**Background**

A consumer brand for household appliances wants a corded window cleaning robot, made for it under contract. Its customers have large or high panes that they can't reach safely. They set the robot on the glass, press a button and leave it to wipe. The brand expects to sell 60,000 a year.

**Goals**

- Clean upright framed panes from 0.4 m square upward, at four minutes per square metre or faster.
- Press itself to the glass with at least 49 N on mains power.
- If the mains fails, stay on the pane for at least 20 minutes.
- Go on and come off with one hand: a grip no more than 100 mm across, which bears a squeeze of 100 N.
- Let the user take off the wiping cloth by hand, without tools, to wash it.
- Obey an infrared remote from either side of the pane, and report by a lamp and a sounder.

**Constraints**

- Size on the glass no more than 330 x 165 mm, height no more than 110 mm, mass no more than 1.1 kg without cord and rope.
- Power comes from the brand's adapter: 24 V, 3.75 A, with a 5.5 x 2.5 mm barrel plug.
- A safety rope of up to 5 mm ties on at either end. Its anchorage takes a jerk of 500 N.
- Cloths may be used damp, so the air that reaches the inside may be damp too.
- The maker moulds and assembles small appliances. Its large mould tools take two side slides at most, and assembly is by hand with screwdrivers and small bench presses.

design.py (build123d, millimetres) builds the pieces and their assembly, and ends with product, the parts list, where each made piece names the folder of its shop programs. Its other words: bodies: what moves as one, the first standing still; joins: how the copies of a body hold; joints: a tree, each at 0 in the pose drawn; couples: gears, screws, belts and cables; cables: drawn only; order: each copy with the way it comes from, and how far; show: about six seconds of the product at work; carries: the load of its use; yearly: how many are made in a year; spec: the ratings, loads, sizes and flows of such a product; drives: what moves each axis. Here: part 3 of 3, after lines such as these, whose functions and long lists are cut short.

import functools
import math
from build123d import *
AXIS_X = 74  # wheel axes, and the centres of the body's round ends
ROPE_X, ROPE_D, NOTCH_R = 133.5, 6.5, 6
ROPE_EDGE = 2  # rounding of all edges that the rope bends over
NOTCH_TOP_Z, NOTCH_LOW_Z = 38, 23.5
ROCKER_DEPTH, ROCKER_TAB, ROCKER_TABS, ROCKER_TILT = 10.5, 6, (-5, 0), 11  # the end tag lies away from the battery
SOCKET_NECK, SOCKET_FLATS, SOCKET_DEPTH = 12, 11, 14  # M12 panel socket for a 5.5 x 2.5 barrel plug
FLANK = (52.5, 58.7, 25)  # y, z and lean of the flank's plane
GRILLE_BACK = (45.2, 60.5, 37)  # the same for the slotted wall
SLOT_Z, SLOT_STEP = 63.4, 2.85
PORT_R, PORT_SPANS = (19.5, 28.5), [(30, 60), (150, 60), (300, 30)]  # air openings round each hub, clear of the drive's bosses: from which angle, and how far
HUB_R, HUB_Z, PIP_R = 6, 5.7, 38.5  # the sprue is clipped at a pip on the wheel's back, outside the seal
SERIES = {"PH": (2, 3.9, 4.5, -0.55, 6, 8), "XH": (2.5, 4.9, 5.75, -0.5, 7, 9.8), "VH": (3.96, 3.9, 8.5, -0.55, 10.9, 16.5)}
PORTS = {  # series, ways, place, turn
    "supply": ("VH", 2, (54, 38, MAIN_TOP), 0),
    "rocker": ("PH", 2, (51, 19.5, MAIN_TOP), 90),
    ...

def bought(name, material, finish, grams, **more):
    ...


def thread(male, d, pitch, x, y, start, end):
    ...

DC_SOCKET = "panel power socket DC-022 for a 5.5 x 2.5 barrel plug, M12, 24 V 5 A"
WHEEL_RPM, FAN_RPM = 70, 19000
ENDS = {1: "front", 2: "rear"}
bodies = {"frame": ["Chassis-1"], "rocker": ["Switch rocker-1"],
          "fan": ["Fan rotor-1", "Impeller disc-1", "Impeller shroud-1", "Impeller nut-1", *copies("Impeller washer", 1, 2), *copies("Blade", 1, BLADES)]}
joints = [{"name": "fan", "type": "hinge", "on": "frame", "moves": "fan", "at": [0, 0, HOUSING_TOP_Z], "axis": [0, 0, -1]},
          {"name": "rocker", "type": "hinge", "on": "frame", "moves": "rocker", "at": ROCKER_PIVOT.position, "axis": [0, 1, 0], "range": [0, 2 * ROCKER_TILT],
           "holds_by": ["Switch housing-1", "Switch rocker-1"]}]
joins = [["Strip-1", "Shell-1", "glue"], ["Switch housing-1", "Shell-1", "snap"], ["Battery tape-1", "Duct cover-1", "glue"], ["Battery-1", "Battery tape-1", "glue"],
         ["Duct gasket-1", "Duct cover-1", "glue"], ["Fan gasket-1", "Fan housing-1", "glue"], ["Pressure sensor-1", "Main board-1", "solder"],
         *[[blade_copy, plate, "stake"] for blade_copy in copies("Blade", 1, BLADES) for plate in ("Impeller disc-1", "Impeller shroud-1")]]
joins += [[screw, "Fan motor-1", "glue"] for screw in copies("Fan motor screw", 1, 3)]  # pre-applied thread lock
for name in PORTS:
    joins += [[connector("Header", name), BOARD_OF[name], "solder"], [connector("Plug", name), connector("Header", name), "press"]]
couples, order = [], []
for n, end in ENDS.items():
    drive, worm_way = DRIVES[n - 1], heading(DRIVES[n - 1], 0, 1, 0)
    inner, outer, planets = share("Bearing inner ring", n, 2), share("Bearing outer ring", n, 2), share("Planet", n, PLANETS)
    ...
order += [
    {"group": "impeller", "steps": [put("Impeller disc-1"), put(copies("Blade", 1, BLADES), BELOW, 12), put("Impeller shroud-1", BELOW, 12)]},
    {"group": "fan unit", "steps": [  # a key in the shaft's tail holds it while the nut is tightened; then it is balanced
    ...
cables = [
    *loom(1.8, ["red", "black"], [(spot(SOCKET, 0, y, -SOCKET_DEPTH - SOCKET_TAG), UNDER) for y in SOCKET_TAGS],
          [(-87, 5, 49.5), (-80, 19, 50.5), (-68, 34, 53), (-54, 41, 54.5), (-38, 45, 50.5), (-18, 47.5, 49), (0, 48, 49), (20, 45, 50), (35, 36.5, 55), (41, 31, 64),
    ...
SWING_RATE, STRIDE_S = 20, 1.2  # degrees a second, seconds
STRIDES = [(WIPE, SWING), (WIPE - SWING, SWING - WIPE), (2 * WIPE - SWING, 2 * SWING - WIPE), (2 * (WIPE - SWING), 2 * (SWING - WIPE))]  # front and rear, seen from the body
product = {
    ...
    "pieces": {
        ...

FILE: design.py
        "Socket": bought(DC_SOCKET, "pa6, glass-filled", "black plastic", 2, threads=[thread(True, SOCKET_NECK, 1, 0, 0, -SOCKET_DEPTH, 0)]),
        "Socket contacts": bought(DC_SOCKET, "brass, nickel-plated", "nickel", 0.5),
        "Socket nut": bought("panel nut M12 x 1", "brass, nickel-plated", "nickel", 2, threads=[thread(False, SOCKET_NECK, 1, 0, 0, -4.3, 0)]),
        "Pressure sensor": bought("pressure sensor XGZP6859D, -10 to 0 kPa, 3.3 V", "PPS", "black plastic", 0.4),
        "Impeller washer": bought("large washer ISO7093 M4, 12 x 1, zinc steel", "steel", "zinc steel", 0.8),
        "Hem elastic": bought("braided elastic tape 2.5 x 0.8, sewn in stretched by half", "rubber", "white rubber", 0.6),
        "Impeller nut": {"bought": "ISO10511 M4"},
        "Bearing inner ring": {"bought": "BEARING 688"},  # shielded on both sides, 8 x 16 x 5
        "Bearing outer ring": {"bought": "BEARING 688"},
        "Planet pin": {"bought": "ISO2338 3x6"},
        "Wheel screw": {"bought": "ISO7045 M3x8"},
        "Fan motor screw": {"bought": "ISO7045 M3x6"},
        "Drive motor screw": {"bought": "ISO7045 M2.5x5"},
        **{f"{where} screw": {"bought": "TAPPING 2.9x9.5"} for where in ("Drive", "Cover", "Fan", "Shell")},
        **{f"{where} screw": {"bought": "TAPPING 2.2x6.5"} for where in ("Lid", "Board")},
        **{f"{kind} {series}{ways}": bought(f"JST {series} {ways}-way {what}", "pa66", "#efeadb plastic", round(0.05 * ways * SERIES[series][0], 1))
           for series, ways, _, _ in PORTS.values() for kind, what in (("Header", "board header"), ("Plug", "crimp plug"))}},
    "bodies": bodies,
    "joins": joins,
    "joints": joints,
    "couples": couples,
    # A wheel: 0.018 N m of the motor x 132 x 0.64 of the worm (9 degrees, friction 0.08) x 0.92 of the planets, less 0.06 of the seal, gives 1.34 N m;
    # at the driver's 1.3 A it gives 2.05. Wiping takes 0.85 N m for half of the time, and the worm then sheds 2 W on average into the duct's air
    "drives": [*[{"joint": f"{end} wheel", "by": [f"Drive motor-{n}", f"Drive motor shaft-{n}"], "rated": 1.3, "peak": 2, "speed": 6 * WHEEL_RPM} for n, end in ENDS.items()],
               {"joint": "fan", "by": ["Fan motor-1", "Fan rotor-1"], "rated": 0.025, "peak": 0.04, "speed": 6 * FAN_RPM}],
    "cables": cables,
    "order": order,
    "carries": [{"on": ["Chassis-1"], "newtons": 49}],  # the suction that presses it to the pane
    "show": [{"move": {"rocker": 2 * ROCKER_TILT}, "seconds": 0.4}, {"light": True, "move": {"fan": 720}, "seconds": 0.8},
             *[{"move": {"fan": 720 * (k + 2), "front wheel": front, "rear wheel": rear}, "seconds": STRIDE_S, "steady": True} for k, (front, rear) in enumerate(STRIDES)]],
    "spec": {"size": [295, 148, 97], "grams": 890, "volts": 24, "watts": 90,
             "loads": [*[{"joint": f"{end} wheel", "newton_metres": 2} for end in ENDS.values()],
                       {"on": "Grille-1", "newtons": 100, "way": [0, -1, 0], "at": [0, GRILLE_BACK[0], GRILLE_BACK[1] + 1]},  # a hand's full grip
                       # the jerk of the rope in a fall, shared by both halves of its eye
                       *[{"on": half, "newtons": 250, "way": [-1, 0, 0], "at": [-ROPE_X - ROPE_D / 2, 0, z]} for half, z in (("Shell-1", NOTCH_TOP_Z - ROPE_EDGE), ("Chassis-1", NOTCH_LOW_Z + ROPE_EDGE))]],
             "flows": [{"of": "air", "in": [s * (AXIS_X + sum(PORT_R) / 2), 0, HUB_Z], "out": [0, s * FLANK[0], SLOT_Z + SLOT_STEP]} for s in (1, -1)]},
}
